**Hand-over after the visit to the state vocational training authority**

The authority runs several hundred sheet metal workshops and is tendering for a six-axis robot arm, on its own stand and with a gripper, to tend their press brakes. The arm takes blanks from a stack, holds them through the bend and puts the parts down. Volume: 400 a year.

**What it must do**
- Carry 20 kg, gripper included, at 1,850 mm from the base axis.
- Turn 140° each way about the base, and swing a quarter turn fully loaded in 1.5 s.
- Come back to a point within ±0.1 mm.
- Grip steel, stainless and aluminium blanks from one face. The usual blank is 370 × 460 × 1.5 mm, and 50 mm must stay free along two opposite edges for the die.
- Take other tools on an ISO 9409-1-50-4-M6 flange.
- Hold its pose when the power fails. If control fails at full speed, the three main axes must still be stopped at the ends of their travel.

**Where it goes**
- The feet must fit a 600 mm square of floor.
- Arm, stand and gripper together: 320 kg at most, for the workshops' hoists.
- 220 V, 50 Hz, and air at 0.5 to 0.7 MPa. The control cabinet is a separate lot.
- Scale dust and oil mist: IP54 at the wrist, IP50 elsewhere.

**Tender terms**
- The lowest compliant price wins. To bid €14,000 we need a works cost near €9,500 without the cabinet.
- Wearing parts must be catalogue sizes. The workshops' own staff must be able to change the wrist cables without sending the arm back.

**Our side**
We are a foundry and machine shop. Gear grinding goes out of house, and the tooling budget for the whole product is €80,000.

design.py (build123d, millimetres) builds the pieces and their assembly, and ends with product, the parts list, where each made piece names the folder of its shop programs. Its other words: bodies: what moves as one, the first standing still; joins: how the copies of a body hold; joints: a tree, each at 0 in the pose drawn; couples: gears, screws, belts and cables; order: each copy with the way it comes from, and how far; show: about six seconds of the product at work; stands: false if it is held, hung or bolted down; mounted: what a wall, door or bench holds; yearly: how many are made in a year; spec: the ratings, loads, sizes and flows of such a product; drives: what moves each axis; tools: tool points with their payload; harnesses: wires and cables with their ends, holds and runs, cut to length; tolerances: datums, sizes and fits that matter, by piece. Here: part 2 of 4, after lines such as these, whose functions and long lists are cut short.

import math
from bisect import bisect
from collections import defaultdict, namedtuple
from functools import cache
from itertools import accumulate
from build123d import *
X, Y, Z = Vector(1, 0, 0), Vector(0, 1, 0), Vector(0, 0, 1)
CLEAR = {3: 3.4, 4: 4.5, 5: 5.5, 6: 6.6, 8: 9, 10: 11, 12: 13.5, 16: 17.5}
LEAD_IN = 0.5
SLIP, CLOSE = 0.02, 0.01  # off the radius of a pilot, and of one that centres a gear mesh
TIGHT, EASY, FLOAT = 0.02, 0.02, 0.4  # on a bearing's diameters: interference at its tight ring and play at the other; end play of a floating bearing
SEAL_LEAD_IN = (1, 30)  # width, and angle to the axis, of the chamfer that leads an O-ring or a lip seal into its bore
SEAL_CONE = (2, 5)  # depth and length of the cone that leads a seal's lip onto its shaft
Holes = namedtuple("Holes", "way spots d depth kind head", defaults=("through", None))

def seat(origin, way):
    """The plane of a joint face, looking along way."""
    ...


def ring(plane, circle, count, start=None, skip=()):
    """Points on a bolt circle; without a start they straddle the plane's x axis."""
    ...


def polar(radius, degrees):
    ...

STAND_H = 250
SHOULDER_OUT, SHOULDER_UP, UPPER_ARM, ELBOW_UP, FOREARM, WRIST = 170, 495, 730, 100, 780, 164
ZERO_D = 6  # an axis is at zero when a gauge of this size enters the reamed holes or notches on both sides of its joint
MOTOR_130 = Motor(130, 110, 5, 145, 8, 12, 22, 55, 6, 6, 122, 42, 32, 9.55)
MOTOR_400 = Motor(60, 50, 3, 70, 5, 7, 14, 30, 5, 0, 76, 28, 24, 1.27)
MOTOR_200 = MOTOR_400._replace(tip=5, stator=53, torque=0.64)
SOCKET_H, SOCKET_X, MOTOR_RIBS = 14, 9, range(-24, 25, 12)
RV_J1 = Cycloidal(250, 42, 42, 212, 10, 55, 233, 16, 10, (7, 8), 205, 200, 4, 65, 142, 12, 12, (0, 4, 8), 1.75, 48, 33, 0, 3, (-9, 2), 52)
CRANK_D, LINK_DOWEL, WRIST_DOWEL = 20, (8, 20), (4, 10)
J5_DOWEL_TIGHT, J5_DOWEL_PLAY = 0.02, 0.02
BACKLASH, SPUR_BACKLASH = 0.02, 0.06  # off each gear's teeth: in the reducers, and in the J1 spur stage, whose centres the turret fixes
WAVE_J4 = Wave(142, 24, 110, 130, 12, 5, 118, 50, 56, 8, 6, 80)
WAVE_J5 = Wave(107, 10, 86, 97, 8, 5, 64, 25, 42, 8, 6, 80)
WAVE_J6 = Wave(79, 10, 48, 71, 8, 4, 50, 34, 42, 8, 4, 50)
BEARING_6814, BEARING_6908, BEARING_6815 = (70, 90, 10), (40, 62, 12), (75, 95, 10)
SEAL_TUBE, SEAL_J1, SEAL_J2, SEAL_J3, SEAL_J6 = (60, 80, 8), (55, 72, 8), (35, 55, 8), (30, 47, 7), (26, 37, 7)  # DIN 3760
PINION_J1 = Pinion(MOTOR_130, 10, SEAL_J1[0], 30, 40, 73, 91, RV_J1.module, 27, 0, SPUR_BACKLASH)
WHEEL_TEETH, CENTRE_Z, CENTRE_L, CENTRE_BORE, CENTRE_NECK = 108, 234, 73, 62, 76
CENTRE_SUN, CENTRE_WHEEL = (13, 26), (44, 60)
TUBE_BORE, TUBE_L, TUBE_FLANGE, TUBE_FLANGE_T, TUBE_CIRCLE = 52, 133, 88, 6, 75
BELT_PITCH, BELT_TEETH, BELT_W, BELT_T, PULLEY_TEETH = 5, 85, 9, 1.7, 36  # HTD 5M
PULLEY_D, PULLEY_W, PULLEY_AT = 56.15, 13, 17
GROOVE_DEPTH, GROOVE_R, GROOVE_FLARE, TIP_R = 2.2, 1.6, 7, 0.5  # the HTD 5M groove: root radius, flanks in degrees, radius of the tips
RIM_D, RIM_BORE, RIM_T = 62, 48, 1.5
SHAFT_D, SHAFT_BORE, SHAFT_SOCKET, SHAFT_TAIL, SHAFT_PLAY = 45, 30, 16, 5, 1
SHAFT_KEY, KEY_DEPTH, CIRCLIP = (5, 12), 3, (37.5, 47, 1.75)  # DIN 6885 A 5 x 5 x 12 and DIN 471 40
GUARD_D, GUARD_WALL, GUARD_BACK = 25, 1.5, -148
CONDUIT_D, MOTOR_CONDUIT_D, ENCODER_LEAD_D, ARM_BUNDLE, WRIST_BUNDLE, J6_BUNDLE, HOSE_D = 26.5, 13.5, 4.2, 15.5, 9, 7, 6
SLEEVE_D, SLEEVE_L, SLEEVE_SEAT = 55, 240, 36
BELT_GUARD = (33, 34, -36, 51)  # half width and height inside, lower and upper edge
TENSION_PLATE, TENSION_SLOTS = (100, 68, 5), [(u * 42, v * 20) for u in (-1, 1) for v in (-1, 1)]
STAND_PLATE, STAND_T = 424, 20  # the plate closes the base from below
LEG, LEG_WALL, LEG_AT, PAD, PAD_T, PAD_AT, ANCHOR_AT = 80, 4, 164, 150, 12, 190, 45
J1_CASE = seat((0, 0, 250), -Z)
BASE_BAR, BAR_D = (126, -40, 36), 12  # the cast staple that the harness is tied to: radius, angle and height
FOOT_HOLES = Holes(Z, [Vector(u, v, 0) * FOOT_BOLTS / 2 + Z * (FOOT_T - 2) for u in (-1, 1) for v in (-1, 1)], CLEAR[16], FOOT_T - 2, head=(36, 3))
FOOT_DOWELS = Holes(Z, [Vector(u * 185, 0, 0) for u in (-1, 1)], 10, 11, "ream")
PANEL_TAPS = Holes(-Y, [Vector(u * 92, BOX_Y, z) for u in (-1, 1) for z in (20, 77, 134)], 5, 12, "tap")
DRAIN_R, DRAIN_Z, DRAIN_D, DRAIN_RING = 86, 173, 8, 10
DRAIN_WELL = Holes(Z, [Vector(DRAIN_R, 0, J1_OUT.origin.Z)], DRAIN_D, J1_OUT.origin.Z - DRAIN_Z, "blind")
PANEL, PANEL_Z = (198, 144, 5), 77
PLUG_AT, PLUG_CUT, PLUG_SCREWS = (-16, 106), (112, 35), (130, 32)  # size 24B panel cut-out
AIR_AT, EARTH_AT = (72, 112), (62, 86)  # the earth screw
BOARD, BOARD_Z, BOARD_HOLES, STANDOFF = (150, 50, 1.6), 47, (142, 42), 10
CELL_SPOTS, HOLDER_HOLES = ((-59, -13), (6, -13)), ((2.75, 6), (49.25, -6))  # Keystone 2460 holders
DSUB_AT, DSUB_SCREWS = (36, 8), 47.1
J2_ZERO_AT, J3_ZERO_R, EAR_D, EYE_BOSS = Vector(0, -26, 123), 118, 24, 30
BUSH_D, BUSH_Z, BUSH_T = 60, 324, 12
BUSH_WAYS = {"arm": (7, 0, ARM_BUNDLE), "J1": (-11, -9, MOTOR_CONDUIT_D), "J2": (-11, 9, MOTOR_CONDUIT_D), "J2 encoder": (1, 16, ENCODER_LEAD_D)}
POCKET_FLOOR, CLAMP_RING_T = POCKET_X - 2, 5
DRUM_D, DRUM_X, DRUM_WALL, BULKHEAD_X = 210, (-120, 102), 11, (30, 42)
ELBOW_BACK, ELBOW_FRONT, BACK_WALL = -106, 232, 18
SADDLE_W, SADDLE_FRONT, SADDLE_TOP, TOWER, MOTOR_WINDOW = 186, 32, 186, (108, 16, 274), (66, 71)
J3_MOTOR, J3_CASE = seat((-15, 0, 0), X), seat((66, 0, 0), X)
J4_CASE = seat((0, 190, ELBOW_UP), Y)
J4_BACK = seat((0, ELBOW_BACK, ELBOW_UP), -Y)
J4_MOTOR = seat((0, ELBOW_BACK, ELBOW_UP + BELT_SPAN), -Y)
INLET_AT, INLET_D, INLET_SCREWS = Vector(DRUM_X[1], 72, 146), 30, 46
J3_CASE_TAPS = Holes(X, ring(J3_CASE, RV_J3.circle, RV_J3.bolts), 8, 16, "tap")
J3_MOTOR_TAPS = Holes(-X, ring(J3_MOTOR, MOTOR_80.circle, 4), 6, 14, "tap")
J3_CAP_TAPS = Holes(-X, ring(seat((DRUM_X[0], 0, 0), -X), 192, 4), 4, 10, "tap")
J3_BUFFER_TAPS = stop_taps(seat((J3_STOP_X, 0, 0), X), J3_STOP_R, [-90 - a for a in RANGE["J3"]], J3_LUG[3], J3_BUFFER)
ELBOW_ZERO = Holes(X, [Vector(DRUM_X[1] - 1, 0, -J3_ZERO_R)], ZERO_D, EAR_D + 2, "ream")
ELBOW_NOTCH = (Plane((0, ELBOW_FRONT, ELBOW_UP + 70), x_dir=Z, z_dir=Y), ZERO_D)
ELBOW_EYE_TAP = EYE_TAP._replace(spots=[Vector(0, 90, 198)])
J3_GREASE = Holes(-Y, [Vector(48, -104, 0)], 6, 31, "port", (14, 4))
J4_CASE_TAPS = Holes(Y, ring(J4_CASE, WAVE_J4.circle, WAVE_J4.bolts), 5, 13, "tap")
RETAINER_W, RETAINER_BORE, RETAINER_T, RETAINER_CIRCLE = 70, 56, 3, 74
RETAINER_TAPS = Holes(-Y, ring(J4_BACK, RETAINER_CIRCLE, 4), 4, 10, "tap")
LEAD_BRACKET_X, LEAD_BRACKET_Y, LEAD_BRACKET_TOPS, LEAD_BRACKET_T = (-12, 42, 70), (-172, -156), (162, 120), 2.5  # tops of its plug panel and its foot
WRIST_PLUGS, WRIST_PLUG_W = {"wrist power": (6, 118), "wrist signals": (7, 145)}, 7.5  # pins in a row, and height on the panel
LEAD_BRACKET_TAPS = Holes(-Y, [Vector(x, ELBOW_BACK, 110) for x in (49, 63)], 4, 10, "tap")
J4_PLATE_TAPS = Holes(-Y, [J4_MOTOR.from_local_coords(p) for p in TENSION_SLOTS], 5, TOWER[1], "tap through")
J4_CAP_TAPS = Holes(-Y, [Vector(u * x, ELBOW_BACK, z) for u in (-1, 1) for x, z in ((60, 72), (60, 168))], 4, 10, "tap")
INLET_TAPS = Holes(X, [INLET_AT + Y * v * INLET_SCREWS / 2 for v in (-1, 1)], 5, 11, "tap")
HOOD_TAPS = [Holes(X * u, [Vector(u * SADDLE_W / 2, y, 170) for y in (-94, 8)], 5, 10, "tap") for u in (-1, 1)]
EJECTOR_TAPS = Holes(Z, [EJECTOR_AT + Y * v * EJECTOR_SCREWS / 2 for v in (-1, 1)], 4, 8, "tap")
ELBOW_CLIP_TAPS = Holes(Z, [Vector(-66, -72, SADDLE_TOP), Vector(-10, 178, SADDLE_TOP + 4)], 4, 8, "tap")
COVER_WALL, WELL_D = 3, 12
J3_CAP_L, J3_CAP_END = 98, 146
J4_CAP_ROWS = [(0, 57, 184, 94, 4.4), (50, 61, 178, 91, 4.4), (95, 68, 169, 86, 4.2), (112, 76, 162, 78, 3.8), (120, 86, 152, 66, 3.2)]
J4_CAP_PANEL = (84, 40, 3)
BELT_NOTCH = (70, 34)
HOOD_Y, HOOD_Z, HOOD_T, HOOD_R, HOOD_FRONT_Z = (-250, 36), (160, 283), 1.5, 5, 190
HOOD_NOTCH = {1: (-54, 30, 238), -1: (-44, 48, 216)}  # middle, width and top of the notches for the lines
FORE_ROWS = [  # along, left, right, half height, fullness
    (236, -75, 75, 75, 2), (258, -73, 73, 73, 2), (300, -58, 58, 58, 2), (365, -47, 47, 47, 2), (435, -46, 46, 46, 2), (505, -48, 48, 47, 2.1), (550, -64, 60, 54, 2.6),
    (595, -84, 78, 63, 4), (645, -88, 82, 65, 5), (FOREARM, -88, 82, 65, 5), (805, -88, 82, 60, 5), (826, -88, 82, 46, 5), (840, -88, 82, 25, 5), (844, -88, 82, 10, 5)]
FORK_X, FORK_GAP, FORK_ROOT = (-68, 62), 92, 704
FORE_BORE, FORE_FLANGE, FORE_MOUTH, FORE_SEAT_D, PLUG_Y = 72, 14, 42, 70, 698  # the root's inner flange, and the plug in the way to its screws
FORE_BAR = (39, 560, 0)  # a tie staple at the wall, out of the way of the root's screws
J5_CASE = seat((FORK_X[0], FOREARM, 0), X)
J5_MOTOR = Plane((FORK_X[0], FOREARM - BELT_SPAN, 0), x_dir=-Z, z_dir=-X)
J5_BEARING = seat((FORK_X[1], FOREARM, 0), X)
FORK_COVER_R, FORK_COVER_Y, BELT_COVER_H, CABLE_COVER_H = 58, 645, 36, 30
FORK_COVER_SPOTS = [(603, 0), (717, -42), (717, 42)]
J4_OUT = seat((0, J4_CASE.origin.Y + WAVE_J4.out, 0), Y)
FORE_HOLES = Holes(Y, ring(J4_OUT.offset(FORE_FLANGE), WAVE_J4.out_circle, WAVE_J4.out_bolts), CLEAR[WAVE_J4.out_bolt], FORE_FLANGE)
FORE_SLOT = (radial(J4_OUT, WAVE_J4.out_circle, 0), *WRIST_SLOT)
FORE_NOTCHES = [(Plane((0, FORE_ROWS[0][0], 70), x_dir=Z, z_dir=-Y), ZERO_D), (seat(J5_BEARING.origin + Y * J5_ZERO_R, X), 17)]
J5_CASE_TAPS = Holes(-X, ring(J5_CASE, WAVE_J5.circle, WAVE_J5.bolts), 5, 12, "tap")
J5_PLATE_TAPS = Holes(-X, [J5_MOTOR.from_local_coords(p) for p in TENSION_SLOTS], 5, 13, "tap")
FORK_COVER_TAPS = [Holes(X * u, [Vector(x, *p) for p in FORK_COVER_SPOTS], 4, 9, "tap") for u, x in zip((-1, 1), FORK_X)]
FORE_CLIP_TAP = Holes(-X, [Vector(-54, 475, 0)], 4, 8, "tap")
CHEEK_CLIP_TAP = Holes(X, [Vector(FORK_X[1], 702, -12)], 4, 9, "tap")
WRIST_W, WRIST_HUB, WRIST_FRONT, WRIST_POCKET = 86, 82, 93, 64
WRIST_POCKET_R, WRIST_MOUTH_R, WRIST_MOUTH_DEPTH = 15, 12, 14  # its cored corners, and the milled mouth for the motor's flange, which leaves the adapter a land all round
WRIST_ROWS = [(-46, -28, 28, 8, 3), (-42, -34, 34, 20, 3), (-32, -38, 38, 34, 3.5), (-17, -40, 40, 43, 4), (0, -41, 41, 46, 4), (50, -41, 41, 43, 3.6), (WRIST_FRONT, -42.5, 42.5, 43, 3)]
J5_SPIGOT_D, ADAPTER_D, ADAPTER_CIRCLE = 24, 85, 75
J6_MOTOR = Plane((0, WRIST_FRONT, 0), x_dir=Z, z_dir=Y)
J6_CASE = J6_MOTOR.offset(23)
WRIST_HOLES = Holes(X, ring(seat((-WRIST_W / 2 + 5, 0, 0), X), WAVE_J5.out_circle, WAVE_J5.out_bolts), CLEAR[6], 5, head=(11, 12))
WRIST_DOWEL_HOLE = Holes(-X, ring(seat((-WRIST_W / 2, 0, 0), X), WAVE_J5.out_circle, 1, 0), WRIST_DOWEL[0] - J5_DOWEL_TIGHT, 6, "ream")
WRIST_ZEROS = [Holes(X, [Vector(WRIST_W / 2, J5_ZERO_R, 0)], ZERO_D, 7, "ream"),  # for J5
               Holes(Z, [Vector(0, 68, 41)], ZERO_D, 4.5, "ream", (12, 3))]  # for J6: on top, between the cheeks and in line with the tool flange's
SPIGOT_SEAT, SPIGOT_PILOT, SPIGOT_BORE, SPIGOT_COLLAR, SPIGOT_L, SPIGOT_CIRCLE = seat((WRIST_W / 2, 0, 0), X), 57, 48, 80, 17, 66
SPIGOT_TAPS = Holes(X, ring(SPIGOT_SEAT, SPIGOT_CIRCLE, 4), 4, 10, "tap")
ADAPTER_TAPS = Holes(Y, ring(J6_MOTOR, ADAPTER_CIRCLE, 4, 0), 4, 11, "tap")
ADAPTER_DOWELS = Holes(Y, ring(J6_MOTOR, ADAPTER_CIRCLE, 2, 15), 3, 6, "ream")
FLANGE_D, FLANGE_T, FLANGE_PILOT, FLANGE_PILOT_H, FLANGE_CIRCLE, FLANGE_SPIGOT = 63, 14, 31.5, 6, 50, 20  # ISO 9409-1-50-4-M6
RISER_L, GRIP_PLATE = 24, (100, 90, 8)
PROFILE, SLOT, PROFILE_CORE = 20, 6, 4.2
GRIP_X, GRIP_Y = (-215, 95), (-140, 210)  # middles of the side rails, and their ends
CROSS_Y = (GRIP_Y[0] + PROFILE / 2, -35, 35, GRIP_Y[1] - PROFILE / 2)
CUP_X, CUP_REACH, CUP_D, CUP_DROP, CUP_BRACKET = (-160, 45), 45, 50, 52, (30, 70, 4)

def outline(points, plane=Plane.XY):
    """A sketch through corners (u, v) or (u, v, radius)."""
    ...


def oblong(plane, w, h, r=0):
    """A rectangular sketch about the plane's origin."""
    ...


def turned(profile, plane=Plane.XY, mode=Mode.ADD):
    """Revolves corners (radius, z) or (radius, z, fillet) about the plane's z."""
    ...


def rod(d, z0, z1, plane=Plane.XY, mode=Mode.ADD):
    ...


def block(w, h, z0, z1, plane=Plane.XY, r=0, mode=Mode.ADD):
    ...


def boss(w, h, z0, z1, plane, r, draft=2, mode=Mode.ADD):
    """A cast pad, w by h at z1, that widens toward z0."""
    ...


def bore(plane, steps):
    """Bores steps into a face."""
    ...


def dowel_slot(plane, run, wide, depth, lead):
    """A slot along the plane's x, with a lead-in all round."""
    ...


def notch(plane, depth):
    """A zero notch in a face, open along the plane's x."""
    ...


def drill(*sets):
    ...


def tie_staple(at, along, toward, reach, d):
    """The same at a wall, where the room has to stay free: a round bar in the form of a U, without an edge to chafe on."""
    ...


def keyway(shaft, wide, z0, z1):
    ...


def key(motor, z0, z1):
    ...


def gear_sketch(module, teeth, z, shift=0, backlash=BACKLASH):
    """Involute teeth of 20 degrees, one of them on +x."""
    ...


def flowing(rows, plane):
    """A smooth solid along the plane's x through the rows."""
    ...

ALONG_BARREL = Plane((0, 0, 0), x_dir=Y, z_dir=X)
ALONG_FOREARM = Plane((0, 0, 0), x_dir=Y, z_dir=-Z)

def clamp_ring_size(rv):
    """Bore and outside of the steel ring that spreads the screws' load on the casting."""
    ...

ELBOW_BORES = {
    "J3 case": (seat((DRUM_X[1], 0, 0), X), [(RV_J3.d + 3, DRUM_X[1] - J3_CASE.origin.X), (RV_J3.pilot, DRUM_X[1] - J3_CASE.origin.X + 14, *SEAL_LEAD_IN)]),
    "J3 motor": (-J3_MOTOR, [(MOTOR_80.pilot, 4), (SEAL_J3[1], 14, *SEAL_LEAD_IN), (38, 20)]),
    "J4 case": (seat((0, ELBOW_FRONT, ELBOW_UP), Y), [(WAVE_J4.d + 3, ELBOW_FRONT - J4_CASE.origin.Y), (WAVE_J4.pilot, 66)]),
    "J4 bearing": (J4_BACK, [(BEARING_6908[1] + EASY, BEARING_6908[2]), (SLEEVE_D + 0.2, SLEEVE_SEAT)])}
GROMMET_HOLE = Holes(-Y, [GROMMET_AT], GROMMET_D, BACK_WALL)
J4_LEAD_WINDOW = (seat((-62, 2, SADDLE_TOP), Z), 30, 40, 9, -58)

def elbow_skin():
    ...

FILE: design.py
@cache
def elbow_room():
    r, axis = DRUM_D / 2 - DRUM_WALL, seat((0, 0, 0), X)
    with BuildPart() as room:
        add(flowing([(ELBOW_BACK + BACK_WALL, 66, 152, 78, 3.2), (-40, 54, 162, 82, 2.8), (50, 32, 171, 78, 2.3), (166, 28, 172, 72, 2)], ALONG_BARREL))
        rod(DRUM_D + 4, BULKHEAD_X[0], DRUM_X[1], axis, Mode.SUBTRACT)
        turned([(0, DRUM_X[0]), (r - 6, DRUM_X[0]), (r - 6, DRUM_X[0] + 16), (r + 1, DRUM_X[0] + 26), (r + 2, BULKHEAD_X[0] - 1, 6), (0, BULKHEAD_X[0] - 1)], axis)
        turned([(0, -2.5), (55, -2.5), (60, 46), (0, 46)], J3_MOTOR, Mode.SUBTRACT)
        case = J3_CASE.origin.X + 3
        turned([(0, -20), (16, -20), (16, 5), (35, 5, 4), (42, BULKHEAD_X[1]), (74, BULKHEAD_X[1], 3), (75, case), (93, case), (94, DRUM_X[1]), (0, DRUM_X[1])], axis)
        turned([(0, -30), (52, -30), (52, 3), (69.5, 3), (69.5, ELBOW_FRONT - J4_CASE.origin.Y), (0, ELBOW_FRONT - J4_CASE.origin.Y)], J4_CASE)
        rod(SLEEVE_D + 14, -SLEEVE_SEAT + 2, 0, J4_BACK, Mode.SUBTRACT)
        rod(50, -SLEEVE_SEAT, 0, J4_BACK)
        rod(INLET_D, -70, 0, seat(INLET_AT, X))
        rod(EYE_BOSS - 6, -35, 0, seat(ELBOW_EYE_TAP.spots[0], Z), Mode.SUBTRACT)
    return room.part


def make_elbow_housing():
    with BuildPart() as elbow:
        add(elbow_skin())
        add(elbow_room(), mode=Mode.SUBTRACT)
        rod(116, -3, 0, J3_MOTOR, Mode.SUBTRACT)
        for plane, steps in ELBOW_BORES.values():
            bore(plane, steps)
        block(*MOTOR_WINDOW, -TOWER[1], 0, J4_MOTOR, 7, Mode.SUBTRACT)
        plane, w, h, corner, depth = J4_LEAD_WINDOW
        block(w, h, depth, 0, plane, corner, Mode.SUBTRACT)
        notch(*ELBOW_NOTCH)
        drill(J3_CASE_TAPS, J3_MOTOR_TAPS, J3_CAP_TAPS, *J3_BUFFER_TAPS, J3_GREASE, J4_CASE_TAPS, RETAINER_TAPS, J4_PLATE_TAPS, J4_CAP_TAPS, GROMMET_HOLE,
              INLET_TAPS, *HOOD_TAPS, EJECTOR_TAPS, ELBOW_CLIP_TAPS, LEAD_BRACKET_TAPS, ELBOW_EYE_TAP, ELBOW_ZERO)
    return elbow.part


FORE_BORES = {
    "J4 output": (seat((0, FORE_ROWS[0][0], 0), -Y), [(WAVE_J4.out_d, 4), (FORE_MOUTH, FORE_FLANGE + 8)]),
    "J5 case": (-J5_CASE, [(WAVE_J5.pilot, 24)]),
    "J5 bearing": (J5_BEARING, [(BEARING_6815[1] + EASY, 13), (89, 18)])}


@cache
def forearm_skin():
    with BuildPart() as skin:
        add(flowing(FORE_ROWS, ALONG_FOREARM))
        block(330, 200, -40, 0, seat((FORK_X[0], FOREARM - 90, 0), X), mode=Mode.SUBTRACT)
        block(330, 200, 0, 40, seat((FORK_X[1], FOREARM - 90, 0), X), mode=Mode.SUBTRACT)
        gap = [(-70, 15), (-38, 1), (0, 0), (38, 1), (70, 15)]  # height, and how far the fork's root falls back for the wrist's swing
        loft([oblong(seat((0, FORK_ROOT - back + 100, z), Z), FORK_GAP + abs(z) / 20, 200, 10) for z, back in gap], ruled=True, mode=Mode.SUBTRACT)
        turned([(0, -14), (12, -14), (9, 0), (0, 0)], seat(FORE_CLIP_TAP.spots[0], -X))
    return skin.part


FORE_WINDOWS = [(J5_MOTOR, *MOTOR_WINDOW, 7), (seat((FORK_X[1], 651, 0), X), 76, 90, 24)]


@cache
def forearm_room():
    r = FORE_BORE / 2
    with BuildPart() as room:
        turned([(0, -4), (FORE_MOUTH / 2 - 2, -4), (FORE_MOUTH / 2 - 2, FORE_FLANGE + 2), (r, FORE_FLANGE + 2), (r, FORK_ROOT + 2 - J4_OUT.origin.Y), (0, FORK_ROOT + 2 - J4_OUT.origin.Y)], J4_OUT)
        add(flowing([(495, -r + 4, r - 4, r - 4, 2), (550, -48, 49, 43, 2.6), (595, -54, 51, 51, 4), (655, -55, 52, 54, 6), (681, -55, 52, 51, 6), (694, -55, 52, 39, 6)], ALONG_FOREARM))
        for plane, w, h, corner in FORE_WINDOWS:
            block(w, h, -30, 0, plane, corner)
        tie_staple(FORE_BAR, Y, X, 15, BAR_D - 5)
    return room.part


def make_forearm():
    with BuildPart() as forearm:
        add(forearm_skin())
        add(forearm_room(), mode=Mode.SUBTRACT)
        rod(FORE_SEAT_D, FORE_FLANGE, FORE_FLANGE + 3, J4_OUT, Mode.SUBTRACT)
        for plane, steps in FORE_BORES.values():
            bore(plane, steps)
        for plane, depth in FORE_NOTCHES:
            notch(plane, depth)
        dowel_slot(*FORE_SLOT)
        drill(FORE_HOLES, J5_CASE_TAPS, J5_PLATE_TAPS, *FORK_COVER_TAPS, FORE_CLIP_TAP, CHEEK_CLIP_TAP)
    return forearm.part


WRIST_BORES = {
    "J5 output": (seat((-WRIST_W / 2, 0, 0), -X), [(J5_SPIGOT_D, 12)]),
    "spigot": (SPIGOT_SEAT, [(SPIGOT_PILOT, 5)])}


@cache
def wrist_skin():
    with BuildPart() as skin:
        add(flowing(WRIST_ROWS, ALONG_FOREARM))
        rod(WRIST_HUB, -WRIST_W / 2, WRIST_W / 2, seat((0, 0, 0), X))
    return skin.part


@cache
def wrist_room():
    half = WRIST_POCKET / 2
    with BuildPart() as room:
        sections = (-29, 30, 10), (-13, WRIST_POCKET, WRIST_POCKET_R), (WRIST_FRONT, WRIST_POCKET, WRIST_POCKET_R)
        loft([oblong(seat((0, y, 0), Y), WRIST_POCKET, h, r) for y, h, r in sections], ruled=True)
        rod(SPIGOT_PILOT - 3, half - 10, WRIST_W / 2, seat((0, 0, 0), X))
    return room.part


def make_wrist_body():
    with BuildPart() as wrist:
        add(wrist_skin())
        add(wrist_room(), mode=Mode.SUBTRACT)
        block(WRIST_POCKET, WRIST_POCKET, -WRIST_MOUTH_DEPTH, 0, J6_MOTOR, WRIST_MOUTH_R, Mode.SUBTRACT)
        for plane, steps in WRIST_BORES.values():
            bore(plane, steps)
        drill(WRIST_HOLES, WRIST_DOWEL_HOLE, SPIGOT_TAPS, *WRIST_ZEROS, ADAPTER_TAPS, ADAPTER_DOWELS)
    return wrist.part


# ================================================================ moulded covers: the rim lies on z = 0
def wells(spots, inset, height, reach=0, draft=1.5):
    """Screw wells of a cover; with a reach they are scallops that open outward. spots: (x, y, direction)."""
    for x, y, angle in spots:
        out = Vector(*polar(1, angle))
        floor = COVER_WALL if not inset else -1
        sizes = [(z, WELL_D + 2 * inset + 2 * (z - COVER_WALL) * math.tan(math.radians(draft))) for z in (floor, height + 1)]
        if reach:
            loft([oblong(Plane(Vector(x, y, z) + out * reach / 2, x_dir=out, z_dir=Z), d + reach, d, d / 2 - 0.5) for z, d in sizes], ruled=True, mode=Mode.SUBTRACT)
        else:
            turned([(0, floor), *[(d / 2, z) for z, d in sizes], (0, height + 1)], seat((x, y, 0), Z), Mode.SUBTRACT)


J3_CAP_SPOTS = [(p.Y, p.Z, math.degrees(math.atan2(p.Z, p.Y))) for p in J3_CAP_TAPS.spots]
J4_CAP_SPOTS = [(p.X, p.Z, math.copysign(90, p.Z - ELBOW_UP)) for p in J4_CAP_TAPS.spots]
FORK_SPOTS = [(y, z, 0) for y, z in FORK_COVER_SPOTS]


def elbow_cap_form(inset=0):
    """The cap as a solid; with an inset, the room inside it."""
    with BuildPart() as form:
        r, top = DRUM_D / 2 - inset, J3_CAP_L - inset
        turned([(0, 0), (r, 0), (r - 3, 40, 120), (J3_CAP_END / 2 - inset * 0.7, top, 12 - inset), (0, top)])
        wells(J3_CAP_SPOTS, inset, J3_CAP_L, 30, 13)
    return form.part


def rear_cap_form(inset=0):
    with BuildPart() as form:
        length = J4_CAP_ROWS[-1][0]
        rows = [(z * (1 - inset / length), y0 + inset, y1 - inset, half - inset, n) for z, y0, y1, half, n in J4_CAP_ROWS]
        add(flowing(rows, Plane((0, 0, 0), x_dir=Z, z_dir=-X)))
        wide, high, proud = J4_CAP_PANEL
        boss(wide - 2 * inset, high - 2 * inset, length - inset, length + proud - inset, seat((0, sum(J4_CAP_ROWS[-1][1:3]) / 2, 0), Z), 12 - inset, 20)
        wells(J4_CAP_SPOTS, inset, length, 30, 3)
    return form.part


def fork_cover_form(height, inset=0):
    with BuildPart() as form:
        with BuildSketch():
            SlotCenterPoint(((FORK_COVER_Y + FOREARM) / 2, 0), (FOREARM, 0), 2 * (FORK_COVER_R - inset))
        extrude(amount=height - inset, taper=4)
        fillet(form.edges().group_by(Axis.Z)[-1], min(height - 8, 24) - inset)
        wells(FORK_SPOTS, inset, height)
    return form.part


def belt_notch():
    """Where the J4 belt leaves the rear cap."""
    with BuildPart() as notch:
        boss(BELT_NOTCH[0], 24, 0, BELT_NOTCH[1], seat((0, J4_CAP_ROWS[0][2] - 4, 0), Z), 2, 3)
    return notch.part


def cover(form, spots, *cuts):
    with BuildPart() as shell:
        add(form(0))
        for cut in (form(COVER_WALL), *cuts):
            add(cut, mode=Mode.SUBTRACT)
        drill(Holes(Z, [Vector(x, y, COVER_WALL) for x, y, _ in spots], CLEAR[4], COVER_WALL))
    return shell.part


def make_elbow_cap():
    return cover(elbow_cap_form, J3_CAP_SPOTS)


def make_rear_cap():
    return cover(rear_cap_form, J4_CAP_SPOTS, belt_notch())


def make_belt_cover():
    return cover(lambda inset: fork_cover_form(BELT_COVER_H, inset), FORK_SPOTS)


def make_cable_cover():
    return cover(lambda inset: fork_cover_form(CABLE_COVER_H, inset), FORK_SPOTS)


# ================================================================ turned pieces: profiles are (radius, z), outside and inside, from the lower end up
def chamfered(profile, inside=False, size=LEAD_IN):
    """The profile with a lead-in at both ends."""
    (r0, z0), (r1, z1), c = profile[0], profile[-1], size if inside else -size
    return [(r0 + c, z0), (r0, z0 + size), *profile[1:-1], (r1, z1 - size), (r1 + c, z1)]


def stepped(*steps):
    """A profile from a first z and steps (diameter, z of its end)."""
    ends = [steps[0], *[z for _, z in steps[1:]]]
    return [(d / 2, z) for (d, z1), z0 in zip(steps[1:], ends) for z in (z0, z1)]


def pinion_profile(p):
    start, _, *rest = stepped(p.start, (p.sleeve, p.sleeve_end), (p.neck, p.teeth_at), (p.module * (p.teeth + 2 + 2 * p.shift), p.end))
    return chamfered([start, (p.sleeve / 2, p.sleeve_end - SEAL_CONE[1]), (p.sleeve / 2 - SEAL_CONE[0], p.sleeve_end), *rest])


def cut_teeth(module, teeth, z0, z1, shift=0, backlash=BACKLASH):
    with BuildPart() as gaps:
        rod(module * (teeth + 4), z0, z1)
        extrude(gear_sketch(module, teeth, z0, shift, backlash), z1 - z0, dir=Z, mode=Mode.SUBTRACT)
    add(gaps.part, mode=Mode.SUBTRACT)


KEY_END = 12  # a motor's key ends this far from the tip of a tapped shaft
KEY_RELIEF_W = 4


def key_relief(m):
    """Diameter, start and end of the groove that a blind keyway runs out into."""
    start = m.shaft_l - KEY_END + 1
    return m.shaft + m.key + 1, start, start + KEY_RELIEF_W

def make_pinion(p):
    with BuildPart() as pinion:
        turned([(0, p.start), *pinion_profile(p), (0, p.end)])
        bore(seat((0, 0, p.start), -Z), [(p.motor.shaft + 0.02, p.motor.shaft_l - p.start), (CLEAR[p.motor.tip], p.end - p.start)])
        rod(*key_relief(p.motor), mode=Mode.SUBTRACT)
        keyway(p.motor.shaft, p.motor.key, p.start, key_relief(p.motor)[1])
        cut_teeth(p.module, p.teeth, p.teeth_at, p.end, p.shift, p.backlash)
    return pinion.part


JOURNALS = BEARING_6814[0] - EASY, BEARING_6814[0] + TIGHT
CENTRE_PROFILES = (
    chamfered(stepped(0, (JOURNALS[0], BEARING_6814[2]), (CENTRE_NECK, CENTRE_SUN[0]), (RV_J1.module * (RV_J1.sun + 2), CENTRE_SUN[1]), (CENTRE_NECK, CENTRE_WHEEL[0]),
                      (PINION_J1.module * (WHEEL_TEETH + 2), CENTRE_WHEEL[1]), (CENTRE_NECK, CENTRE_L - BEARING_6814[2]), (JOURNALS[1], CENTRE_L))),
    chamfered(stepped(0, (CENTRE_BORE, CENTRE_L)), True))
TUBE_PROFILES = chamfered(stepped(0, (TUBE_FLANGE, TUBE_FLANGE_T), (SEAL_TUBE[0], TUBE_FLANGE_T + TUBE_L)), size=1), chamfered(stepped(0, (TUBE_BORE, TUBE_FLANGE_T + TUBE_L)), True, 1.5)
TUBE_HOLES = Holes(-Z, ring(Plane.XY, TUBE_CIRCLE, 4), CLEAR[5], TUBE_FLANGE_T)
SHAFT_BACK, SHAFT_END = ELBOW_BACK - PULLEY_AT - PULLEY_W - SHAFT_TAIL, BEARING_6908[0] - 2 * CLOSE
SHAFT_L = J4_CASE.origin.Y - SHAFT_SOCKET - SHAFT_PLAY - SHAFT_BACK
SHAFT_SEAT = ELBOW_BACK - SHAFT_BACK  # only from here on is the shaft tight in its bearing
SHAFT_PROFILES = (chamfered(stepped(0, (SHAFT_END, SHAFT_SEAT - 1)) + stepped(SHAFT_SEAT, (BEARING_6908[0] + TIGHT, SHAFT_SEAT + BEARING_6908[2]), (SHAFT_D, SHAFT_L - SHAFT_SOCKET), (SHAFT_END, SHAFT_L))),
                  stepped(0, (SHAFT_BORE, SHAFT_L)))
SHAFT_KEYS, SHAFT_GROOVE = (SHAFT_TAIL + PULLEY_W / 2, SHAFT_L - SHAFT_SOCKET / 2), (SHAFT_TAIL - CIRCLIP[2] - 0.1, SHAFT_TAIL)
SPIGOT_PROFILES = (chamfered(stepped(-4, (SPIGOT_PILOT - 2 * CLOSE, 0), (SPIGOT_COLLAR, SPIGOT_L - BEARING_6815[2]), (BEARING_6815[0] + TIGHT, SPIGOT_L))),
                   chamfered(stepped(-4, (SPIGOT_BORE, SPIGOT_L)), True, 1.5))
SPIGOT_HOLES = Holes(Z, ring(Plane.XY.offset(SPIGOT_L), SPIGOT_CIRCLE, 4), CLEAR[4], SPIGOT_L)
SPIGOT_CLIP_TAP = Holes(Z, [Vector(31, 0, SPIGOT_L)], 4, 9, "tap")
ADAPTER_L, ADAPTER_BORE, J6_SEAL_AT = J6_CASE.origin.Y - WRIST_FRONT, 32, 10  # the seal stops on a shoulder
J6_SEAL_LEAD = [(SEAL_J6[1] / 2, ADAPTER_L - 4 - SEAL_LEAD_IN[0] / math.tan(math.radians(SEAL_LEAD_IN[1]))), (SEAL_J6[1] / 2 + SEAL_LEAD_IN[0], ADAPTER_L - 4)]
ADAPTER_PROFILES = (chamfered(stepped(0, (ADAPTER_D, ADAPTER_L))),
                    chamfered([*stepped(0, (MOTOR_200.pilot, 4), (ADAPTER_BORE, J6_SEAL_AT)), (SEAL_J6[1] / 2, J6_SEAL_AT), *J6_SEAL_LEAD, *stepped(ADAPTER_L - 4, (WAVE_J6.pilot, ADAPTER_L))], True))
ADAPTER_HOLES = [Holes(Z, ring(Plane.XY.offset(17), ADAPTER_CIRCLE, 4, 0), CLEAR[4], 17, head=(7.5, ADAPTER_L - 17)),
                 Holes(Z, ring(Plane.XY.offset(ADAPTER_L), WAVE_J6.circle, WAVE_J6.bolts), 4, 11, "tap"), Holes(-Z, ring(Plane.XY, MOTOR_200.circle, 4), 5, 11, "tap"),
                 Holes(-Z, [J6_MOTOR.to_local_coords(p) for p in ADAPTER_DOWELS.spots], ADAPTER_DOWELS.d + 0.02, ADAPTER_DOWELS.depth, "ream")]
FLANGE_PROFILE = chamfered(stepped(-FLANGE_T - 3, (FLANGE_SPIGOT - 2 * SLIP, -FLANGE_T), (FLANGE_D, 0)))
FLANGE_HOLES = [Holes(Z, ring(Plane.XY.offset(-5), WAVE_J6.out_circle, WAVE_J6.out_bolts), CLEAR[4], FLANGE_T - 5, head=(7.5, 5)),
                Holes(Z, ring(Plane.XY, FLANGE_CIRCLE, 4), 6, FLANGE_T, "tap through"), Holes(Z, [Vector(FLANGE_CIRCLE / 2, 0, 0)], 6, 7, "ream"),
                Holes(Z, [-Y * WAVE_J6.out_circle / 2], WRIST_DOWEL[0] + 0.02, FLANGE_T + 1, "ream")]
FLANGE_ZERO = Holes(-Y, [Vector(0, -FLANGE_D / 2, -FLANGE_T / 2)], ZERO_D, 5, "ream")
RISER_PROFILE = chamfered(stepped(1 - FLANGE_PILOT_H, (FLANGE_PILOT - 2 * SLIP, 0), (FLANGE_D, RISER_L)))
RISER_HOLES = [Holes(-Z, ring(Plane.XY, FLANGE_CIRCLE, 4), CLEAR[6], RISER_L), Holes(-Z, FLANGE_HOLES[2].spots, 6.02, 8, "ream")]
RISER_DOWELS = Holes(Z, ring(Plane.XY.offset(RISER_L), FLANGE_CIRCLE, 2, 90), 6, 7, "ream")


def sleeve(outside, inside):
    turned(outside + inside[::-1])


def make_centre_gear():
    with BuildPart() as gear:
        sleeve(*CENTRE_PROFILES)
        cut_teeth(RV_J1.module, RV_J1.sun, *CENTRE_SUN)
        cut_teeth(PINION_J1.module, WHEEL_TEETH, *CENTRE_WHEEL, backlash=SPUR_BACKLASH)
    return gear.part


def make_cable_tube():
    with BuildPart() as tube:
        sleeve(*TUBE_PROFILES)
        drill(TUBE_HOLES)
    return tube.part


def key_seat(z):
    return Plane((BEARING_6908[0] / 2 - KEY_DEPTH, 0, z), x_dir=Z, z_dir=X)


def make_hollow_shaft():
    with BuildPart() as shaft:
        sleeve(*SHAFT_PROFILES)
        turned([*stepped(SHAFT_GROOVE[0], (CIRCLIP[0], SHAFT_GROOVE[1])), *stepped(SHAFT_GROOVE[1], (SHAFT_D, SHAFT_GROOVE[0]))], mode=Mode.SUBTRACT)
        with BuildSketch(*[key_seat(z) for z in SHAFT_KEYS]):
            SlotOverall(SHAFT_KEY[1], SHAFT_KEY[0])
        extrude(amount=SHAFT_KEY[0], mode=Mode.SUBTRACT)
    return shaft.part


SPACER_BORE = 40.2
SPACER_PROFILES = stepped(0, (SHAFT_D, PULLEY_AT)), [(SPACER_BORE / 2 + LEAD_IN, 0), *stepped(LEAD_IN, (SPACER_BORE, PULLEY_AT))]


def make_shaft_spacer():
    with BuildPart() as spacer:
        sleeve(*SPACER_PROFILES)
    return spacer.part


def pulley_profiles(shaft):
    return stepped(0, (RIM_D, RIM_T), (PULLEY_D, PULLEY_W - RIM_T), (RIM_BORE + 0.09, PULLEY_W)), stepped(0, (shaft + 0.02, PULLEY_W))


PULLEY_TAP = Holes(X, [Vector(PULLEY_D / 2, 0, PULLEY_W / 2)], 4, (PULLEY_D - MOTOR_400.shaft) / 2 + 1, "tap through")  # for a set screw on the key, down a groove


def groove_flank():
    """One side of the groove on +x: where its root arc ends, its straight flank ends and its tip arc ends, and the centres of the two arcs."""
    r, along, aside = PULLEY_D / 2, Vector(polar(1, GROOVE_FLARE)), Vector(polar(1, GROOVE_FLARE + 90))
    root = X * (r - GROOVE_DEPTH + GROOVE_R)
    beside = root + aside * (GROOVE_R + TIP_R)
    tip = beside + along * (math.sqrt((r - TIP_R) ** 2 - beside.dot(aside) ** 2) - beside.dot(along))
    return root + aside * GROOVE_R, tip - aside * TIP_R, tip.normalized() * r, root, tip


def groove_sketch():
    foot, shoulder, land, _, _ = groove_flank()
    with BuildSketch() as groove:
        with BuildLine():
            ThreePointArc((foot.X, -foot.Y), (PULLEY_D / 2 - GROOVE_DEPTH, 0), foot)
            side = [Line(foot, shoulder), TangentArc(shoulder, land, tangent=shoulder - foot), Line(land, land + X)]
            mirror(side, Plane.XZ)
            Line(land + X, (land.X + 1, -land.Y))
        make_face()
    return groove.sketch


def make_pulley(shaft, key_width, *taps):
    groove = groove_sketch()
    with BuildPart() as pulley:
        sleeve(*pulley_profiles(shaft))
        with BuildSketch(Plane.XY.offset(RIM_T)):
            with PolarLocations(0, PULLEY_TEETH):
                add(groove)
        extrude(amount=PULLEY_W, dir=Z, mode=Mode.SUBTRACT)
        keyway(shaft, key_width, 0, PULLEY_W)
        drill(*taps)
    return pulley.part


RIM_PROFILES = stepped(0, (RIM_D, RIM_T)), stepped(0, (RIM_BORE, RIM_T))


def make_pulley_rim():
    with BuildPart() as rim:
        sleeve(*RIM_PROFILES)
    return rim.part


def make_wrist_spigot():
    with BuildPart() as spigot:
        sleeve(*SPIGOT_PROFILES)
        drill(SPIGOT_HOLES, SPIGOT_CLIP_TAP)
    return spigot.part


def make_wrist_adapter():
    with BuildPart() as adapter:
        sleeve(*ADAPTER_PROFILES)
        drill(*ADAPTER_HOLES)
    return adapter.part


def make_tool_flange():
    with BuildPart() as flange:
        turned([(0, FLANGE_PROFILE[0][1]), *FLANGE_PROFILE, (0, 0)])
        bore(Plane.XY, [(FLANGE_PILOT, FLANGE_PILOT_H)])
        drill(*FLANGE_HOLES, FLANGE_ZERO)
    return flange.part


def make_riser():
    with BuildPart() as riser:
        turned([(0, RISER_PROFILE[0][1]), *RISER_PROFILE, (0, RISER_L)])
        drill(*RISER_HOLES, RISER_DOWELS)
    return riser.part


# ================================================================ sawn pieces, along z from 0
GUARD_L = J4_CASE.origin.Y + WAVE_J4.out - GUARD_BACK
LEG_L = STAND_H - STAND_T - PAD_T
SIDE_RAIL_L, CROSS_RAIL_L = GRIP_Y[1] - GRIP_Y[0], GRIP_X[1] - GRIP_X[0] - PROFILE


def make_stand_leg():
    with BuildPart() as leg:
        with BuildSketch():
            RectangleRounded(LEG, LEG, 2 * LEG_WALL)
            RectangleRounded(LEG - 2 * LEG_WALL, LEG - 2 * LEG_WALL, LEG_WALL, mode=Mode.SUBTRACT)
        extrude(amount=LEG_L)
    return leg.part


def make_shaft_sleeve():
    with BuildPart() as tube:  # keeps the elbow's leads off the J4 shaft
        sleeve(stepped(0, (SLEEVE_D, SLEEVE_L)), stepped(0, (SLEEVE_D - 2 * GUARD_WALL, SLEEVE_L)))
    return tube.part


def make_guard_tube():
    with BuildPart() as tube:
        sleeve(stepped(0, (GUARD_D, GUARD_L)), stepped(0, (GUARD_D - 2 * GUARD_WALL, GUARD_L)))
    return tube.part


def rail_outline():
    """A 20 x 20 profile with four 6 mm T-slots."""
    h = PROFILE / 2
    flank = [(h, -h + 1), (h, -SLOT / 2), (h - 1.8, -SLOT / 2), (h - 1.8, -5.5), (h - 3.4, -5.5), (h - 6, -2.9)]
    side = flank + [(u, -v) for u, v in flank[::-1]]
    return [tuple(round(c, 3) for c in Vector(u, v).rotate(Axis.Z, turn))[:2] for turn in range(0, 360, 90) for u, v in side]


CROSS_RAIL_TAPS = [Holes(way, [Vector(0, 0, z)], 5, 14, "tap") for way, z in ((-Z, 0), (Z, CROSS_RAIL_L))]
SIDE_RAIL_HOLES = Holes(X, [Vector(PROFILE / 2, 0, y - GRIP_Y[0]) for y in CROSS_Y], CLEAR[5], PROFILE)


def make_rail(length, *holes):
    with BuildPart() as rail:
        with BuildSketch():
            Polygon(*rail_outline(), align=None)
            Circle(PROFILE_CORE / 2, mode=Mode.SUBTRACT)
        extrude(amount=length)
        drill(*holes)
    return rail.part


# ================================================================ plates and sheet, flat on z = 0
def corners(w, h, x=0, y=0):
    return [(x + u * w / 2, y + v * h / 2) for u in (-1, 1) for v in (-1, 1)]


def pierce(spots, d):
    with Locations(*spots):
        Circle(d / 2, mode=Mode.SUBTRACT)


def plate(sketch, thickness, *holes):
    with BuildPart() as flat:
        extrude(sketch, thickness, dir=Z)
        drill(*holes)
    return flat.part


STAND_HOLES = [Holes(Z, [Vector(p.X, p.Y, STAND_T) for p in FOOT_HOLES.spots], 16, STAND_T, "tap through"), FOOT_DOWELS._replace(spots=[p + Z * STAND_T for p in FOOT_DOWELS.spots], kind="blind")]
TENSION_TAPS = Holes(Z, ring(Plane.XY.offset(TENSION_PLATE[2]), MOTOR_400.circle, 4), 5, TENSION_PLATE[2], "tap through")
PANEL_SPOTS = [(p.X, p.Z) for p in PANEL_TAPS.spots]
PANEL_THREADS = [Holes(Z, [Vector(*p, PANEL[2]) for p in spots], d, PANEL[2], "tap through") for spots, d in ((corners(*PLUG_SCREWS, *PLUG_AT), 4), ([EARTH_AT], 5))]
GRIP_PLATE_SPOTS = corners(GRIP_PLATE[0] - 20, CROSS_Y[2] - CROSS_Y[1])
GRIP_PLATE_DOWELS = Holes(Z, [Vector(p.X, p.Y, GRIP_PLATE[2]) for p in RISER_DOWELS.spots], RISER_DOWELS.d + 0.02, GRIP_PLATE[2] + 1, "ream")
DOWEL_ZONES = {"Gripper riser": (RISER_DOWELS, 0.03), "Gripper plate": (GRIP_PLATE_DOWELS, 0.05)}  # position tolerances
CUP_BRACKET_SPOTS = [(-8, 0), (8, 0)]
STEM_D = 10


def stand_plate_sketch():
    with BuildSketch() as sketch:
        RectangleRounded(STAND_PLATE, STAND_PLATE, 15)
    return sketch.sketch


def foot_pad_sketch():
    with BuildSketch() as sketch:
        RectangleRounded(PAD, PAD, 12)
        pierce([(ANCHOR_AT, ANCHOR_AT)], 18)
    return sketch.sketch


def connector_plate_sketch():
    with BuildSketch() as sketch:
        with Locations((0, PANEL_Z)):
            RectangleRounded(*PANEL[:2], 8)
        with Locations(PLUG_AT):
            RectangleRounded(*PLUG_CUT, 2, mode=Mode.SUBTRACT)
        pierce(PANEL_SPOTS, CLEAR[5])
        pierce([AIR_AT], 12.5)
        pierce(corners(*BOARD_HOLES, 0, BOARD_Z), 3.6)
    return sketch.sketch


def tension_plate_sketch():
    with BuildSketch() as sketch:
        RectangleRounded(*TENSION_PLATE[:2], 8)
        pierce([(0, 0)], MOTOR_400.pilot + 0.3)
        with Locations(*[(x, y + 1) for x, y in TENSION_SLOTS]):  # 4 in to fit the belt, 2 out to tighten it
            SlotCenterToCenter(6, CLEAR[5], rotation=90, mode=Mode.SUBTRACT)
    return sketch.sketch


def bearing_retainer_sketch():
    with BuildSketch() as sketch:
        RectangleRounded(RETAINER_W, RETAINER_W, 9)
        pierce([(0, 0)], RETAINER_BORE)
        pierce(ring(Plane.XY, RETAINER_CIRCLE, 4), CLEAR[4])
    return sketch.sketch


def gripper_plate_sketch():
    with BuildSketch() as sketch:
        RectangleRounded(*GRIP_PLATE[:2], 5)
        pierce([(p.X, p.Y) for p in RISER_HOLES[0].spots], CLEAR[6])
        pierce(GRIP_PLATE_SPOTS, 6)
    return sketch.sketch


def cup_bracket_sketch():
    with BuildSketch() as sketch:
        with Locations((0, (CUP_BRACKET[1] - PROFILE) / 2)):
            RectangleRounded(*CUP_BRACKET[:2], 4)
        pierce(CUP_BRACKET_SPOTS, CLEAR[5])
        pierce([(0, CUP_REACH)], STEM_D + 0.5)
    return sketch.sketch


def clamp_ring_sketch(rv):
    inside, outside = clamp_ring_size(rv)
    with BuildSketch() as sketch:
        Circle(outside / 2)
        pierce([(0, 0)], inside)
        pierce(ring(Plane.XY, rv.out_circle, rv.out_bolts, 0), CLEAR[rv.out_bolt])
    return sketch.sketch


def cable_bush_sketch():
    """Shuts the turret's mouth and turns the leads with it, clear of the standing tube; each way is slit to the rim, to take its lead from the side."""
    with BuildSketch() as sketch:
        Circle(BUSH_D / 2 + 0.3)
        for x, y, d in BUSH_WAYS.values():
            pierce([(x, y)], d)
            with Locations(Location((x, y), math.degrees(math.atan2(y, x)))):
                Rectangle(BUSH_D / 2, 0.5, align=(Align.MIN, Align.CENTER), mode=Mode.SUBTRACT)
    return sketch.sketch


def make_clamp_ring(rv):
    return plate(clamp_ring_sketch(rv), CLAMP_RING_T)


def make_cable_bush():
    return plate(cable_bush_sketch(), BUSH_T)


def make_stand_plate():
    return plate(stand_plate_sketch(), STAND_T, *STAND_HOLES)


def make_foot_pad():
    return plate(foot_pad_sketch(), PAD_T)


def make_connector_plate():
    return plate(connector_plate_sketch(), PANEL[2], *PANEL_THREADS)


def make_tension_plate():
    return plate(tension_plate_sketch(), TENSION_PLATE[2], TENSION_TAPS)


def make_bearing_retainer():
    return plate(bearing_retainer_sketch(), RETAINER_T)


def make_gripper_plate():
    return plate(gripper_plate_sketch(), GRIP_PLATE[2], GRIP_PLATE_DOWELS)


def make_cup_bracket():
    return plate(cup_bracket_sketch(), CUP_BRACKET[2])


HOOD_RELIEF, HOOD_GAP, HOOD_HOLE = 1.5, 0.5, 6
HOOD_SHOULDER = HOOD_Z[1] - HOOD_R - HOOD_T - HOOD_RELIEF


def hood_cheek(side):
    """A side wall of the hood, as (y, z), with its notch."""
    (back, front), low, corner, (y, wide, high) = HOOD_Y, HOOD_Z[0], HOOD_R + HOOD_T, HOOD_NOTCH[side]
    return [(back, HOOD_SHOULDER), (back, low, corner), (y - wide / 2, low), (y - wide / 2, high, 10), (y + wide / 2, high, 10), (y + wide / 2, low), (front, low, corner), (front, HOOD_SHOULDER)]


def make_hood():
    (back, front), (low, top), t, r, half = HOOD_Y, HOOD_Z, HOOD_T, HOOD_R, SADDLE_W / 2
    shoulder = HOOD_SHOULDER
    with BuildPart() as hood:
        across = [(-half - t, shoulder), (-half - t, top, r + t), (half + t, top, r + t), (half + t, shoulder), (half, shoulder), (half, top - t, r), (-half, top - t, r), (-half, shoulder)]
        extrude(outline(across, seat((0, back + r + t, 0), -Y)), front - back - 2 * (r + t), dir=Y)
        along = [(back, shoulder), (back, top, r + t), (front, top, r + t), (front, shoulder), (front - t, shoulder), (front - t, top - t, r), (back + t, top - t, r), (back + t, shoulder)]
        extrude(outline(along, seat((0, 0, 0), X)), half - r, both=True)
        rear = [(back, shoulder), (back, low), (back + t, low), (back + t, shoulder)]
        apron = [(front, shoulder), (front, HOOD_FRONT_Z), (front - t, HOOD_FRONT_Z), (front - t, shoulder)]
        for wall in (rear, apron):
            extrude(outline(wall, seat((0, 0, 0), X)), half - HOOD_GAP, both=True)
        for side, taps in zip((-1, 1), HOOD_TAPS):
            extrude(outline(hood_cheek(side), seat((side * half, 0, 0), X)), t, dir=X * side)
            drill(Holes(taps.way, [p + taps.way * t for p in taps.spots], HOOD_HOLE, t))
    return hood.part


def make_edge_trim(side):
    """A U-section strip pushed onto the edge of a notch in the hood."""
    y, wide, high = HOOD_NOTCH[side]
    middle = seat((side * (SADDLE_W + HOOD_T) / 2, 0, 0), X)
    with BuildPart() as trim:
        for grow, mode in ((6, Mode.ADD), (-1.5, Mode.SUBTRACT)):
            a, b = y - wide / 2 - grow, y + wide / 2 + grow
            extrude(outline([(a, SADDLE_TOP + 2), (a, high + grow, 10 + grow), (b, high + grow, 10 + grow), (b, SADDLE_TOP + 2)], middle), 2, both=True, mode=mode)
        extrude(outline(hood_cheek(side), middle), HOOD_T / 2, both=True, mode=Mode.SUBTRACT)
    return trim.part


def make_belt_guard():
    (half, top, low, high), t, foot, brim = BELT_GUARD, HOOD_T, TENSION_PLATE[2], TENSION_PLATE[0] / 2
    side = [(half, top, t), (half, foot, 2 * t), (brim, foot), (brim, foot + t), (half + t, foot + t, t), (half + t, top + t, 2 * t)]
    with BuildPart() as guard:
        extrude(outline(side + [(-x, *rest) for x, *rest in side[::-1]], seat((0, low, 0), -Y)), high - low, dir=Y)
        block(2 * brim, high - low, 0, top + 2 * t, seat((0, (low + high) / 2, 0), Z), 4, Mode.INTERSECT)
        drill(Holes(Z, [Vector(*p, foot + t) for p in TENSION_SLOTS], HOOD_HOLE, t))
    return guard.part


def clip_at(d):
    """The middle of a clip's eye, from its screw."""
    return Vector(8 + d / 2, 0, 5 + d / 2)


LEAD_CLIP_TAP = Holes(Z, [Vector(clip_at(WRIST_BUNDLE).X, sum(LEAD_BRACKET_Y) / 2, ELBOW_UP - clip_at(WRIST_BUNDLE).Z)], 4, LEAD_BRACKET_T, "tap through")


def lead_bracket_outline(tip, end):
    """The bracket's shelf, which reaches round the J4 pulley, from x = tip to y = end."""
    (_, inner, outer), (back, front) = LEAD_BRACKET_X, LEAD_BRACKET_Y
    return outline([(tip, back), (outer, back, 12), (outer, end), (inner, end), (inner, front, 6), (tip, front)])


def plug_window(pins):
    """The panel cut-out of a two-row Micro-Fit housing."""
    return WRIST_PLUG_W, 3 * pins + 2


def make_lead_bracket():
    """Holds the wrist harness on the J4 axis, behind the guard tube, and carries its two plugs."""
    t, clip, wall, (panel, inner, outer), (back, front) = LEAD_BRACKET_T, LEAD_CLIP_TAP.spots[0], ELBOW_BACK, LEAD_BRACKET_X, LEAD_BRACKET_Y
    flange = lambda face, out, top: [(face - 2 * out, clip.Z), (face, clip.Z, t), (face, top), (face + out, top), (face + out, clip.Z - t, 2 * t), (face - 2 * out, clip.Z - t)]
    with BuildPart() as bracket:
        extrude(Pos(0, 0, clip.Z) * lead_bracket_outline(panel + 2 * t, wall - 3 * t), t, dir=-Z)
        extrude(outline(flange(panel, -t, LEAD_BRACKET_TOPS[0]), seat(Y * back, -Y)), front - back, dir=Y)
        extrude(outline(flange(wall - t, t, LEAD_BRACKET_TOPS[1]), seat(X * inner, X)), outer - inner, dir=X)
        for pins, z in WRIST_PLUGS.values():
            block(*plug_window(pins), -t, 0, seat((panel, clip.Y, z), X), mode=Mode.SUBTRACT)
        drill(LEAD_CLIP_TAP, Holes(Y, LEAD_BRACKET_TAPS.spots, CLEAR[4], t))
    return bracket.part


def make_encoder_board():
    with BuildSketch() as sketch:
        Rectangle(*BOARD[:2])
        pierce(corners(*BOARD_HOLES) + corners(DSUB_SCREWS, 0, *DSUB_AT)[::2], 3.2)
        pierce([(x + u, y + v) for x, y in CELL_SPOTS for u, v in HOLDER_HOLES], 2.65)
    return plate(sketch.sketch, BOARD[2])


# ================================================================ bought parts
def plain_holes(spots, d, z0, z1):
    add([Solid.make_cylinder(d / 2, z1 - z0, Plane((p.X, p.Y, z0))) for p in spots], mode=Mode.SUBTRACT)


def hexagon(flats, z0, z1, mode=Mode.ADD):
    extrude(outline([polar(flats / math.sqrt(3), 60 * k) for k in range(6)], Plane.XY.offset(z0)), z1 - z0, dir=Z, mode=mode)


CORD = 2
GLAND_DEPTH, GLAND_W = 0.8 * CORD, 1.35 * CORD


def face_gland(ring_bore, z, into, x=0):
    """The groove of an O-ring in a face at z."""
    r = (ring_bore + CORD - GLAND_W) / 2
    turned([(r, z), (r + GLAND_W, z), (r + GLAND_W, z + into * GLAND_DEPTH), (r, z + into * GLAND_DEPTH)], seat(X * x, Z), Mode.SUBTRACT)


def motor_sockets(m):
    """Mouths of the power and the encoder socket; they look along +y."""
    cap = -m.stator - m.brake - (7 if m is MOTOR_400 else m.encoder / 2)
    if m is MOTOR_130:
        return Vector(0, m.side / 2 + SOCKET_H, 22 - m.stator), Vector(0, m.side / 2 - 4, cap)
    return Vector(-SOCKET_X, m.side / 2, cap), Vector(SOCKET_X, m.side / 2, cap)


def motor_section(m, z0, z1):
    """The square body, with its corners hollowed for the screws."""
    block(m.side, m.side, z0, z1, r=m.side / 7)
    for p in ring(Plane.XY, m.circle + 1.25 * m.bolt * 2 * math.sqrt(2), 4):
        block(4.5 * m.bolt, 4.5 * m.bolt, z0, z1, seat(p, Z), m.bolt, Mode.SUBTRACT)


def screw_heads(spots, d):
    """The sunk heads of the screws that hold a bought unit together, in a face that looks along -z."""
    head, socket = CAP_HEAD[d]
    for p in spots:
        turned([(head / 2, 0), (head / 2 + 1, 0), (head / 2 + 1, d), (head / 2, d)], seat(p, Z), Mode.SUBTRACT)
        extrude(outline([polar(socket / math.sqrt(3), 60 * k) for k in range(6)], seat(p, Z)), d / 2, dir=Z, mode=Mode.SUBTRACT)


def make_motor_stator(m):
    with BuildPart() as stator:
        motor_section(m, -m.stator, -m.flange)
        block(m.side, m.side, -m.flange, 0, r=m.side / 8)
        rod(m.pilot - 2 * CLOSE, 0, m.pilot_h)
        plain_holes(ring(Plane.XY, m.circle, 4), CLEAR[m.bolt], -m.flange, 0)
        turned([(0, -m.stator), *stepped(-m.stator, (m.shaft + 0.06, 8 - m.stator), (m.side / 2 + 1, -m.flange - 6), (m.shaft + 0.06, m.pilot_h)), (0, m.pilot_h)], mode=Mode.SUBTRACT)
        if m.tip:
            face_gland(m.pilot + 2, 0, -1)
        if m is MOTOR_130:
            for turn in (0, 180, 270):  # ribbed on three sides
                for across in MOTOR_RIBS:
                    block(4, 5, 8 - m.stator, -m.flange - 8, Plane(Rot(0, 0, turn) * Pos(m.side / 2, across)), mode=Mode.SUBTRACT)
            socket = seat(motor_sockets(m)[0], Y)
            block(34, 34, -SOCKET_H, 4 - SOCKET_H, socket, 3)
            rod(26, -SOCKET_H, 0, socket)
    return stator.part


def make_motor_rotor(m):
    back = -m.stator - m.brake - m.encoder / 2
    with BuildPart() as rotor:
        turned([(0, back), *stepped(back, (m.shaft, 8.2 - m.stator), (m.side / 2, -m.flange - 6.2), (m.shaft, m.shaft_l)), (0, m.shaft_l)])
        key(m, 11, m.shaft_l - (KEY_END if m.tip else 1))
        if m.tip:
            rod(m.tip, m.shaft_l - 20, m.shaft_l, mode=Mode.SUBTRACT)
    return rotor.part


def make_motor_brake(m):
    with BuildPart() as brake:
        motor_section(m, -m.stator - m.brake, -m.stator)
        rod(m.shaft + 0.2, -m.stator - m.brake, -m.stator, mode=Mode.SUBTRACT)
    return brake.part


def make_motor_encoder(m):
    top = -m.stator - m.brake
    with BuildPart() as encoder:
        wide = m.side * (0.76 if m is MOTOR_130 else 0.88)
        block(wide, wide, top - m.encoder, top, r=wide / 2.4)
        fillet(encoder.edges().group_by(Axis.Z)[0], 3)
        if m is MOTOR_130:
            rod(20, -20, 0, seat(motor_sockets(m)[1], Y))
            screw_heads(ring(Plane.XY.offset(top - m.encoder), 0.85 * wide, 4), 4)
        else:
            block(4 * SOCKET_X, 14, -10, 0, seat(sum(motor_sockets(m), Vector()) / 2, Y))
        rod(m.shaft + 0.2, top - m.encoder / 2 - 1, top, mode=Mode.SUBTRACT)
    return encoder.part


def ratio_of(rv):
    return 1 + rv.planet / rv.sun * rv.pins


def crank_spots(rv):
    return ring(Plane.XY, rv.module * (rv.sun + rv.planet), rv.cranks, 0)


def main_bearing(rv, gap):
    r, middle = rv.carrier / 2 + gap, (rv.back + rv.nose) / 2
    return [(r, rv.back), (r, middle - 8), (r + 2, middle - 8 - gap), (r + 2, middle + 8 + gap), (r, middle + 8)]


def make_reducer_case(rv):
    r, middle = rv.pilot / 2, -rv.pilot_h / 2
    with BuildPart() as case:
        sleeve(stepped(-rv.pilot_h, (rv.pilot - 2 * CLOSE, 0), (rv.d, rv.flange), (rv.pilot, rv.nose)),
               [*stepped(-rv.pilot_h, (rv.room, rv.back - 0.2)), (rv.carrier / 2 + 0.03, rv.back - 0.2), *main_bearing(rv, 0.03)[1:], (rv.carrier / 2 + 0.03, rv.nose)])
        turned([(r - GLAND_DEPTH, middle - GLAND_W / 2), (r, middle - GLAND_W / 2), (r, middle + GLAND_W / 2), (r - GLAND_DEPTH, middle + GLAND_W / 2)], mode=Mode.SUBTRACT)
        spots = ring(Plane.XY, rv.circle, rv.bolts, skip=rv.skip)
        plain_holes(spots, CLEAR[rv.bolt], 0, rv.flange)
        if rv.grip < rv.flange:
            plain_holes(spots, 1.7 * rv.bolt, rv.grip, rv.flange)
    return case.part


def carrier_taps(rv):
    return Holes(Z, ring(Plane.XY.offset(rv.out), rv.out_circle, rv.out_bolts, 0, rv.out_skip), rv.out_bolt, 20)


def carrier_dowel(rv):
    return Holes(Z, ring(Plane.XY.offset(rv.out), rv.out_circle, rv.out_bolts)[:1], LINK_DOWEL[0], LINK_DOWEL[1] / 2)


TUBE_TAPS = Holes(Z, ring(Plane.XY.offset(RV_J1.out), TUBE_CIRCLE, 4), 5, 12)


def make_reducer_carrier(rv):
    with BuildPart() as carrier:
        if rv is RV_J1:
            floor = J1_CASE.origin.Z - CENTRE_Z
            inside = stepped(rv.back, (BEARING_6814[1], floor), (82, floor + 3), (SEAL_TUBE[0] + 2 * SLIP, rv.out))
        else:
            inside = stepped(rv.back, (30, rv.out))
        sleeve([*main_bearing(rv, -SLIP), (rv.carrier / 2 - SLIP, rv.out)], inside)
        for p in crank_spots(rv):
            turned([(0, rv.back), *stepped(rv.back, (CRANK_D + 0.06, rv.back + 8), (CRANK_D + 5, rv.back + 24), (CRANK_D + 0.06, rv.back + 33)), (0, rv.back + 33)], seat(p, Z), Mode.SUBTRACT)
        drill(carrier_taps(rv), carrier_dowel(rv), *([TUBE_TAPS] if rv is RV_J1 else []))
        face_gland(62, rv.out, -1)
        if rv is RV_J1:  # the grease way through the cycloid stage, as one straight hole
            plain_holes(DRAIN_WELL.spots, DRAIN_D, rv.back, rv.out)
            face_gland(DRAIN_RING, rv.out, -1, DRAIN_R)
    return carrier.part


def make_reducer_crank(rv):
    """A crankshaft with its planet gear and its two throws; without the cycloid discs."""
    with BuildPart() as crank:
        extrude(gear_sketch(rv.module, rv.planet, rv.gears[0], -rv.shift), rv.gears[1] - rv.gears[0], dir=Z)
        rod(CRANK_D, rv.gears[1], rv.back + 32)
        for side, z in ((-1, rv.back + 8.1), (1, rv.back + 16)):
            rod(CRANK_D + 2.6, z, z + 7.9, seat((side, 0, 0), Z))
    return crank.part


WAVE_PROFILES = {  # outside and inside of the case with its circular spline, of the flexspline with the output flange, and of the wave generator
    WAVE_J4: [(stepped(-14, (109.96, 0), (142, 24)), stepped(-14, (52.06, -10), (84.1, 10), (118.06, 15), (121, 19), (118.06, 24))),
              (stepped(-8, (84, 10.2), (117.96, 15.05), (120.9, 18.95), (117.96, 50)), stepped(-8, (82, 30), (GUARD_D + 0.06, 50))),
              (stepped(-32, (56, -14.2), (52, -9.8), (60, -8), (81.9, 4), (52, 20)), stepped(-32, (40, -SHAFT_SOCKET), (36, 20)))],
    WAVE_J5: [(stepped(-16, (70, -10), (107, 0), (85.96, 22)), stepped(-16, (14.06, -10), (62.1, 10), (64.06, 14), (68, 18), (64.06, 22))),
              (stepped(-8, (62, 10.2), (64, 14.05), (67.9, 17.95), (64, 25), (J5_SPIGOT_D - 2 * SLIP, 27)), stepped(-8, (60, 10), (0, 27))),
              (stepped(-30, (14, -16.8), (18, -16.2), (14, -9.8), (20, -8), (59.9, 2)), stepped(-30, (0, 2)))],
    WAVE_J6: [(stepped(-3, (47.96, 0), (79, 10), (62, 31)), stepped(-3, (43.1, 18), (50.06, 23), (54, 27), (50.06, 31))),
              (stepped(0, (43, 18.2), (50, 23.05), (53.9, 26.95), (50, 34)), stepped(0, (41, 20), (FLANGE_SPIGOT, 34))),
              ([(SEAL_J6[0] / 2 - 1, -12), *stepped(-9.5, (SEAL_J6[0], 0), (40.9, 9))], stepped(-12, (14.02, 7), (CLEAR[5], 9)))]}  # its hub has a cone for the seal


J6_RINGS = 52, 24  # O-rings under the case and under the tool flange


def wave_taps(wave):
    return Holes(Z, ring(Plane.XY.offset(wave.out), wave.out_circle, wave.out_bolts), wave.out_bolt, 11)


def wave_dowel(wave):
    return Holes(Z, ring(Plane.XY.offset(wave.out), wave.out_circle, 1, 0), WRIST_DOWEL[0] + (J5_DOWEL_PLAY if wave is WAVE_J5 else 0), WRIST_DOWEL[1] / 2)
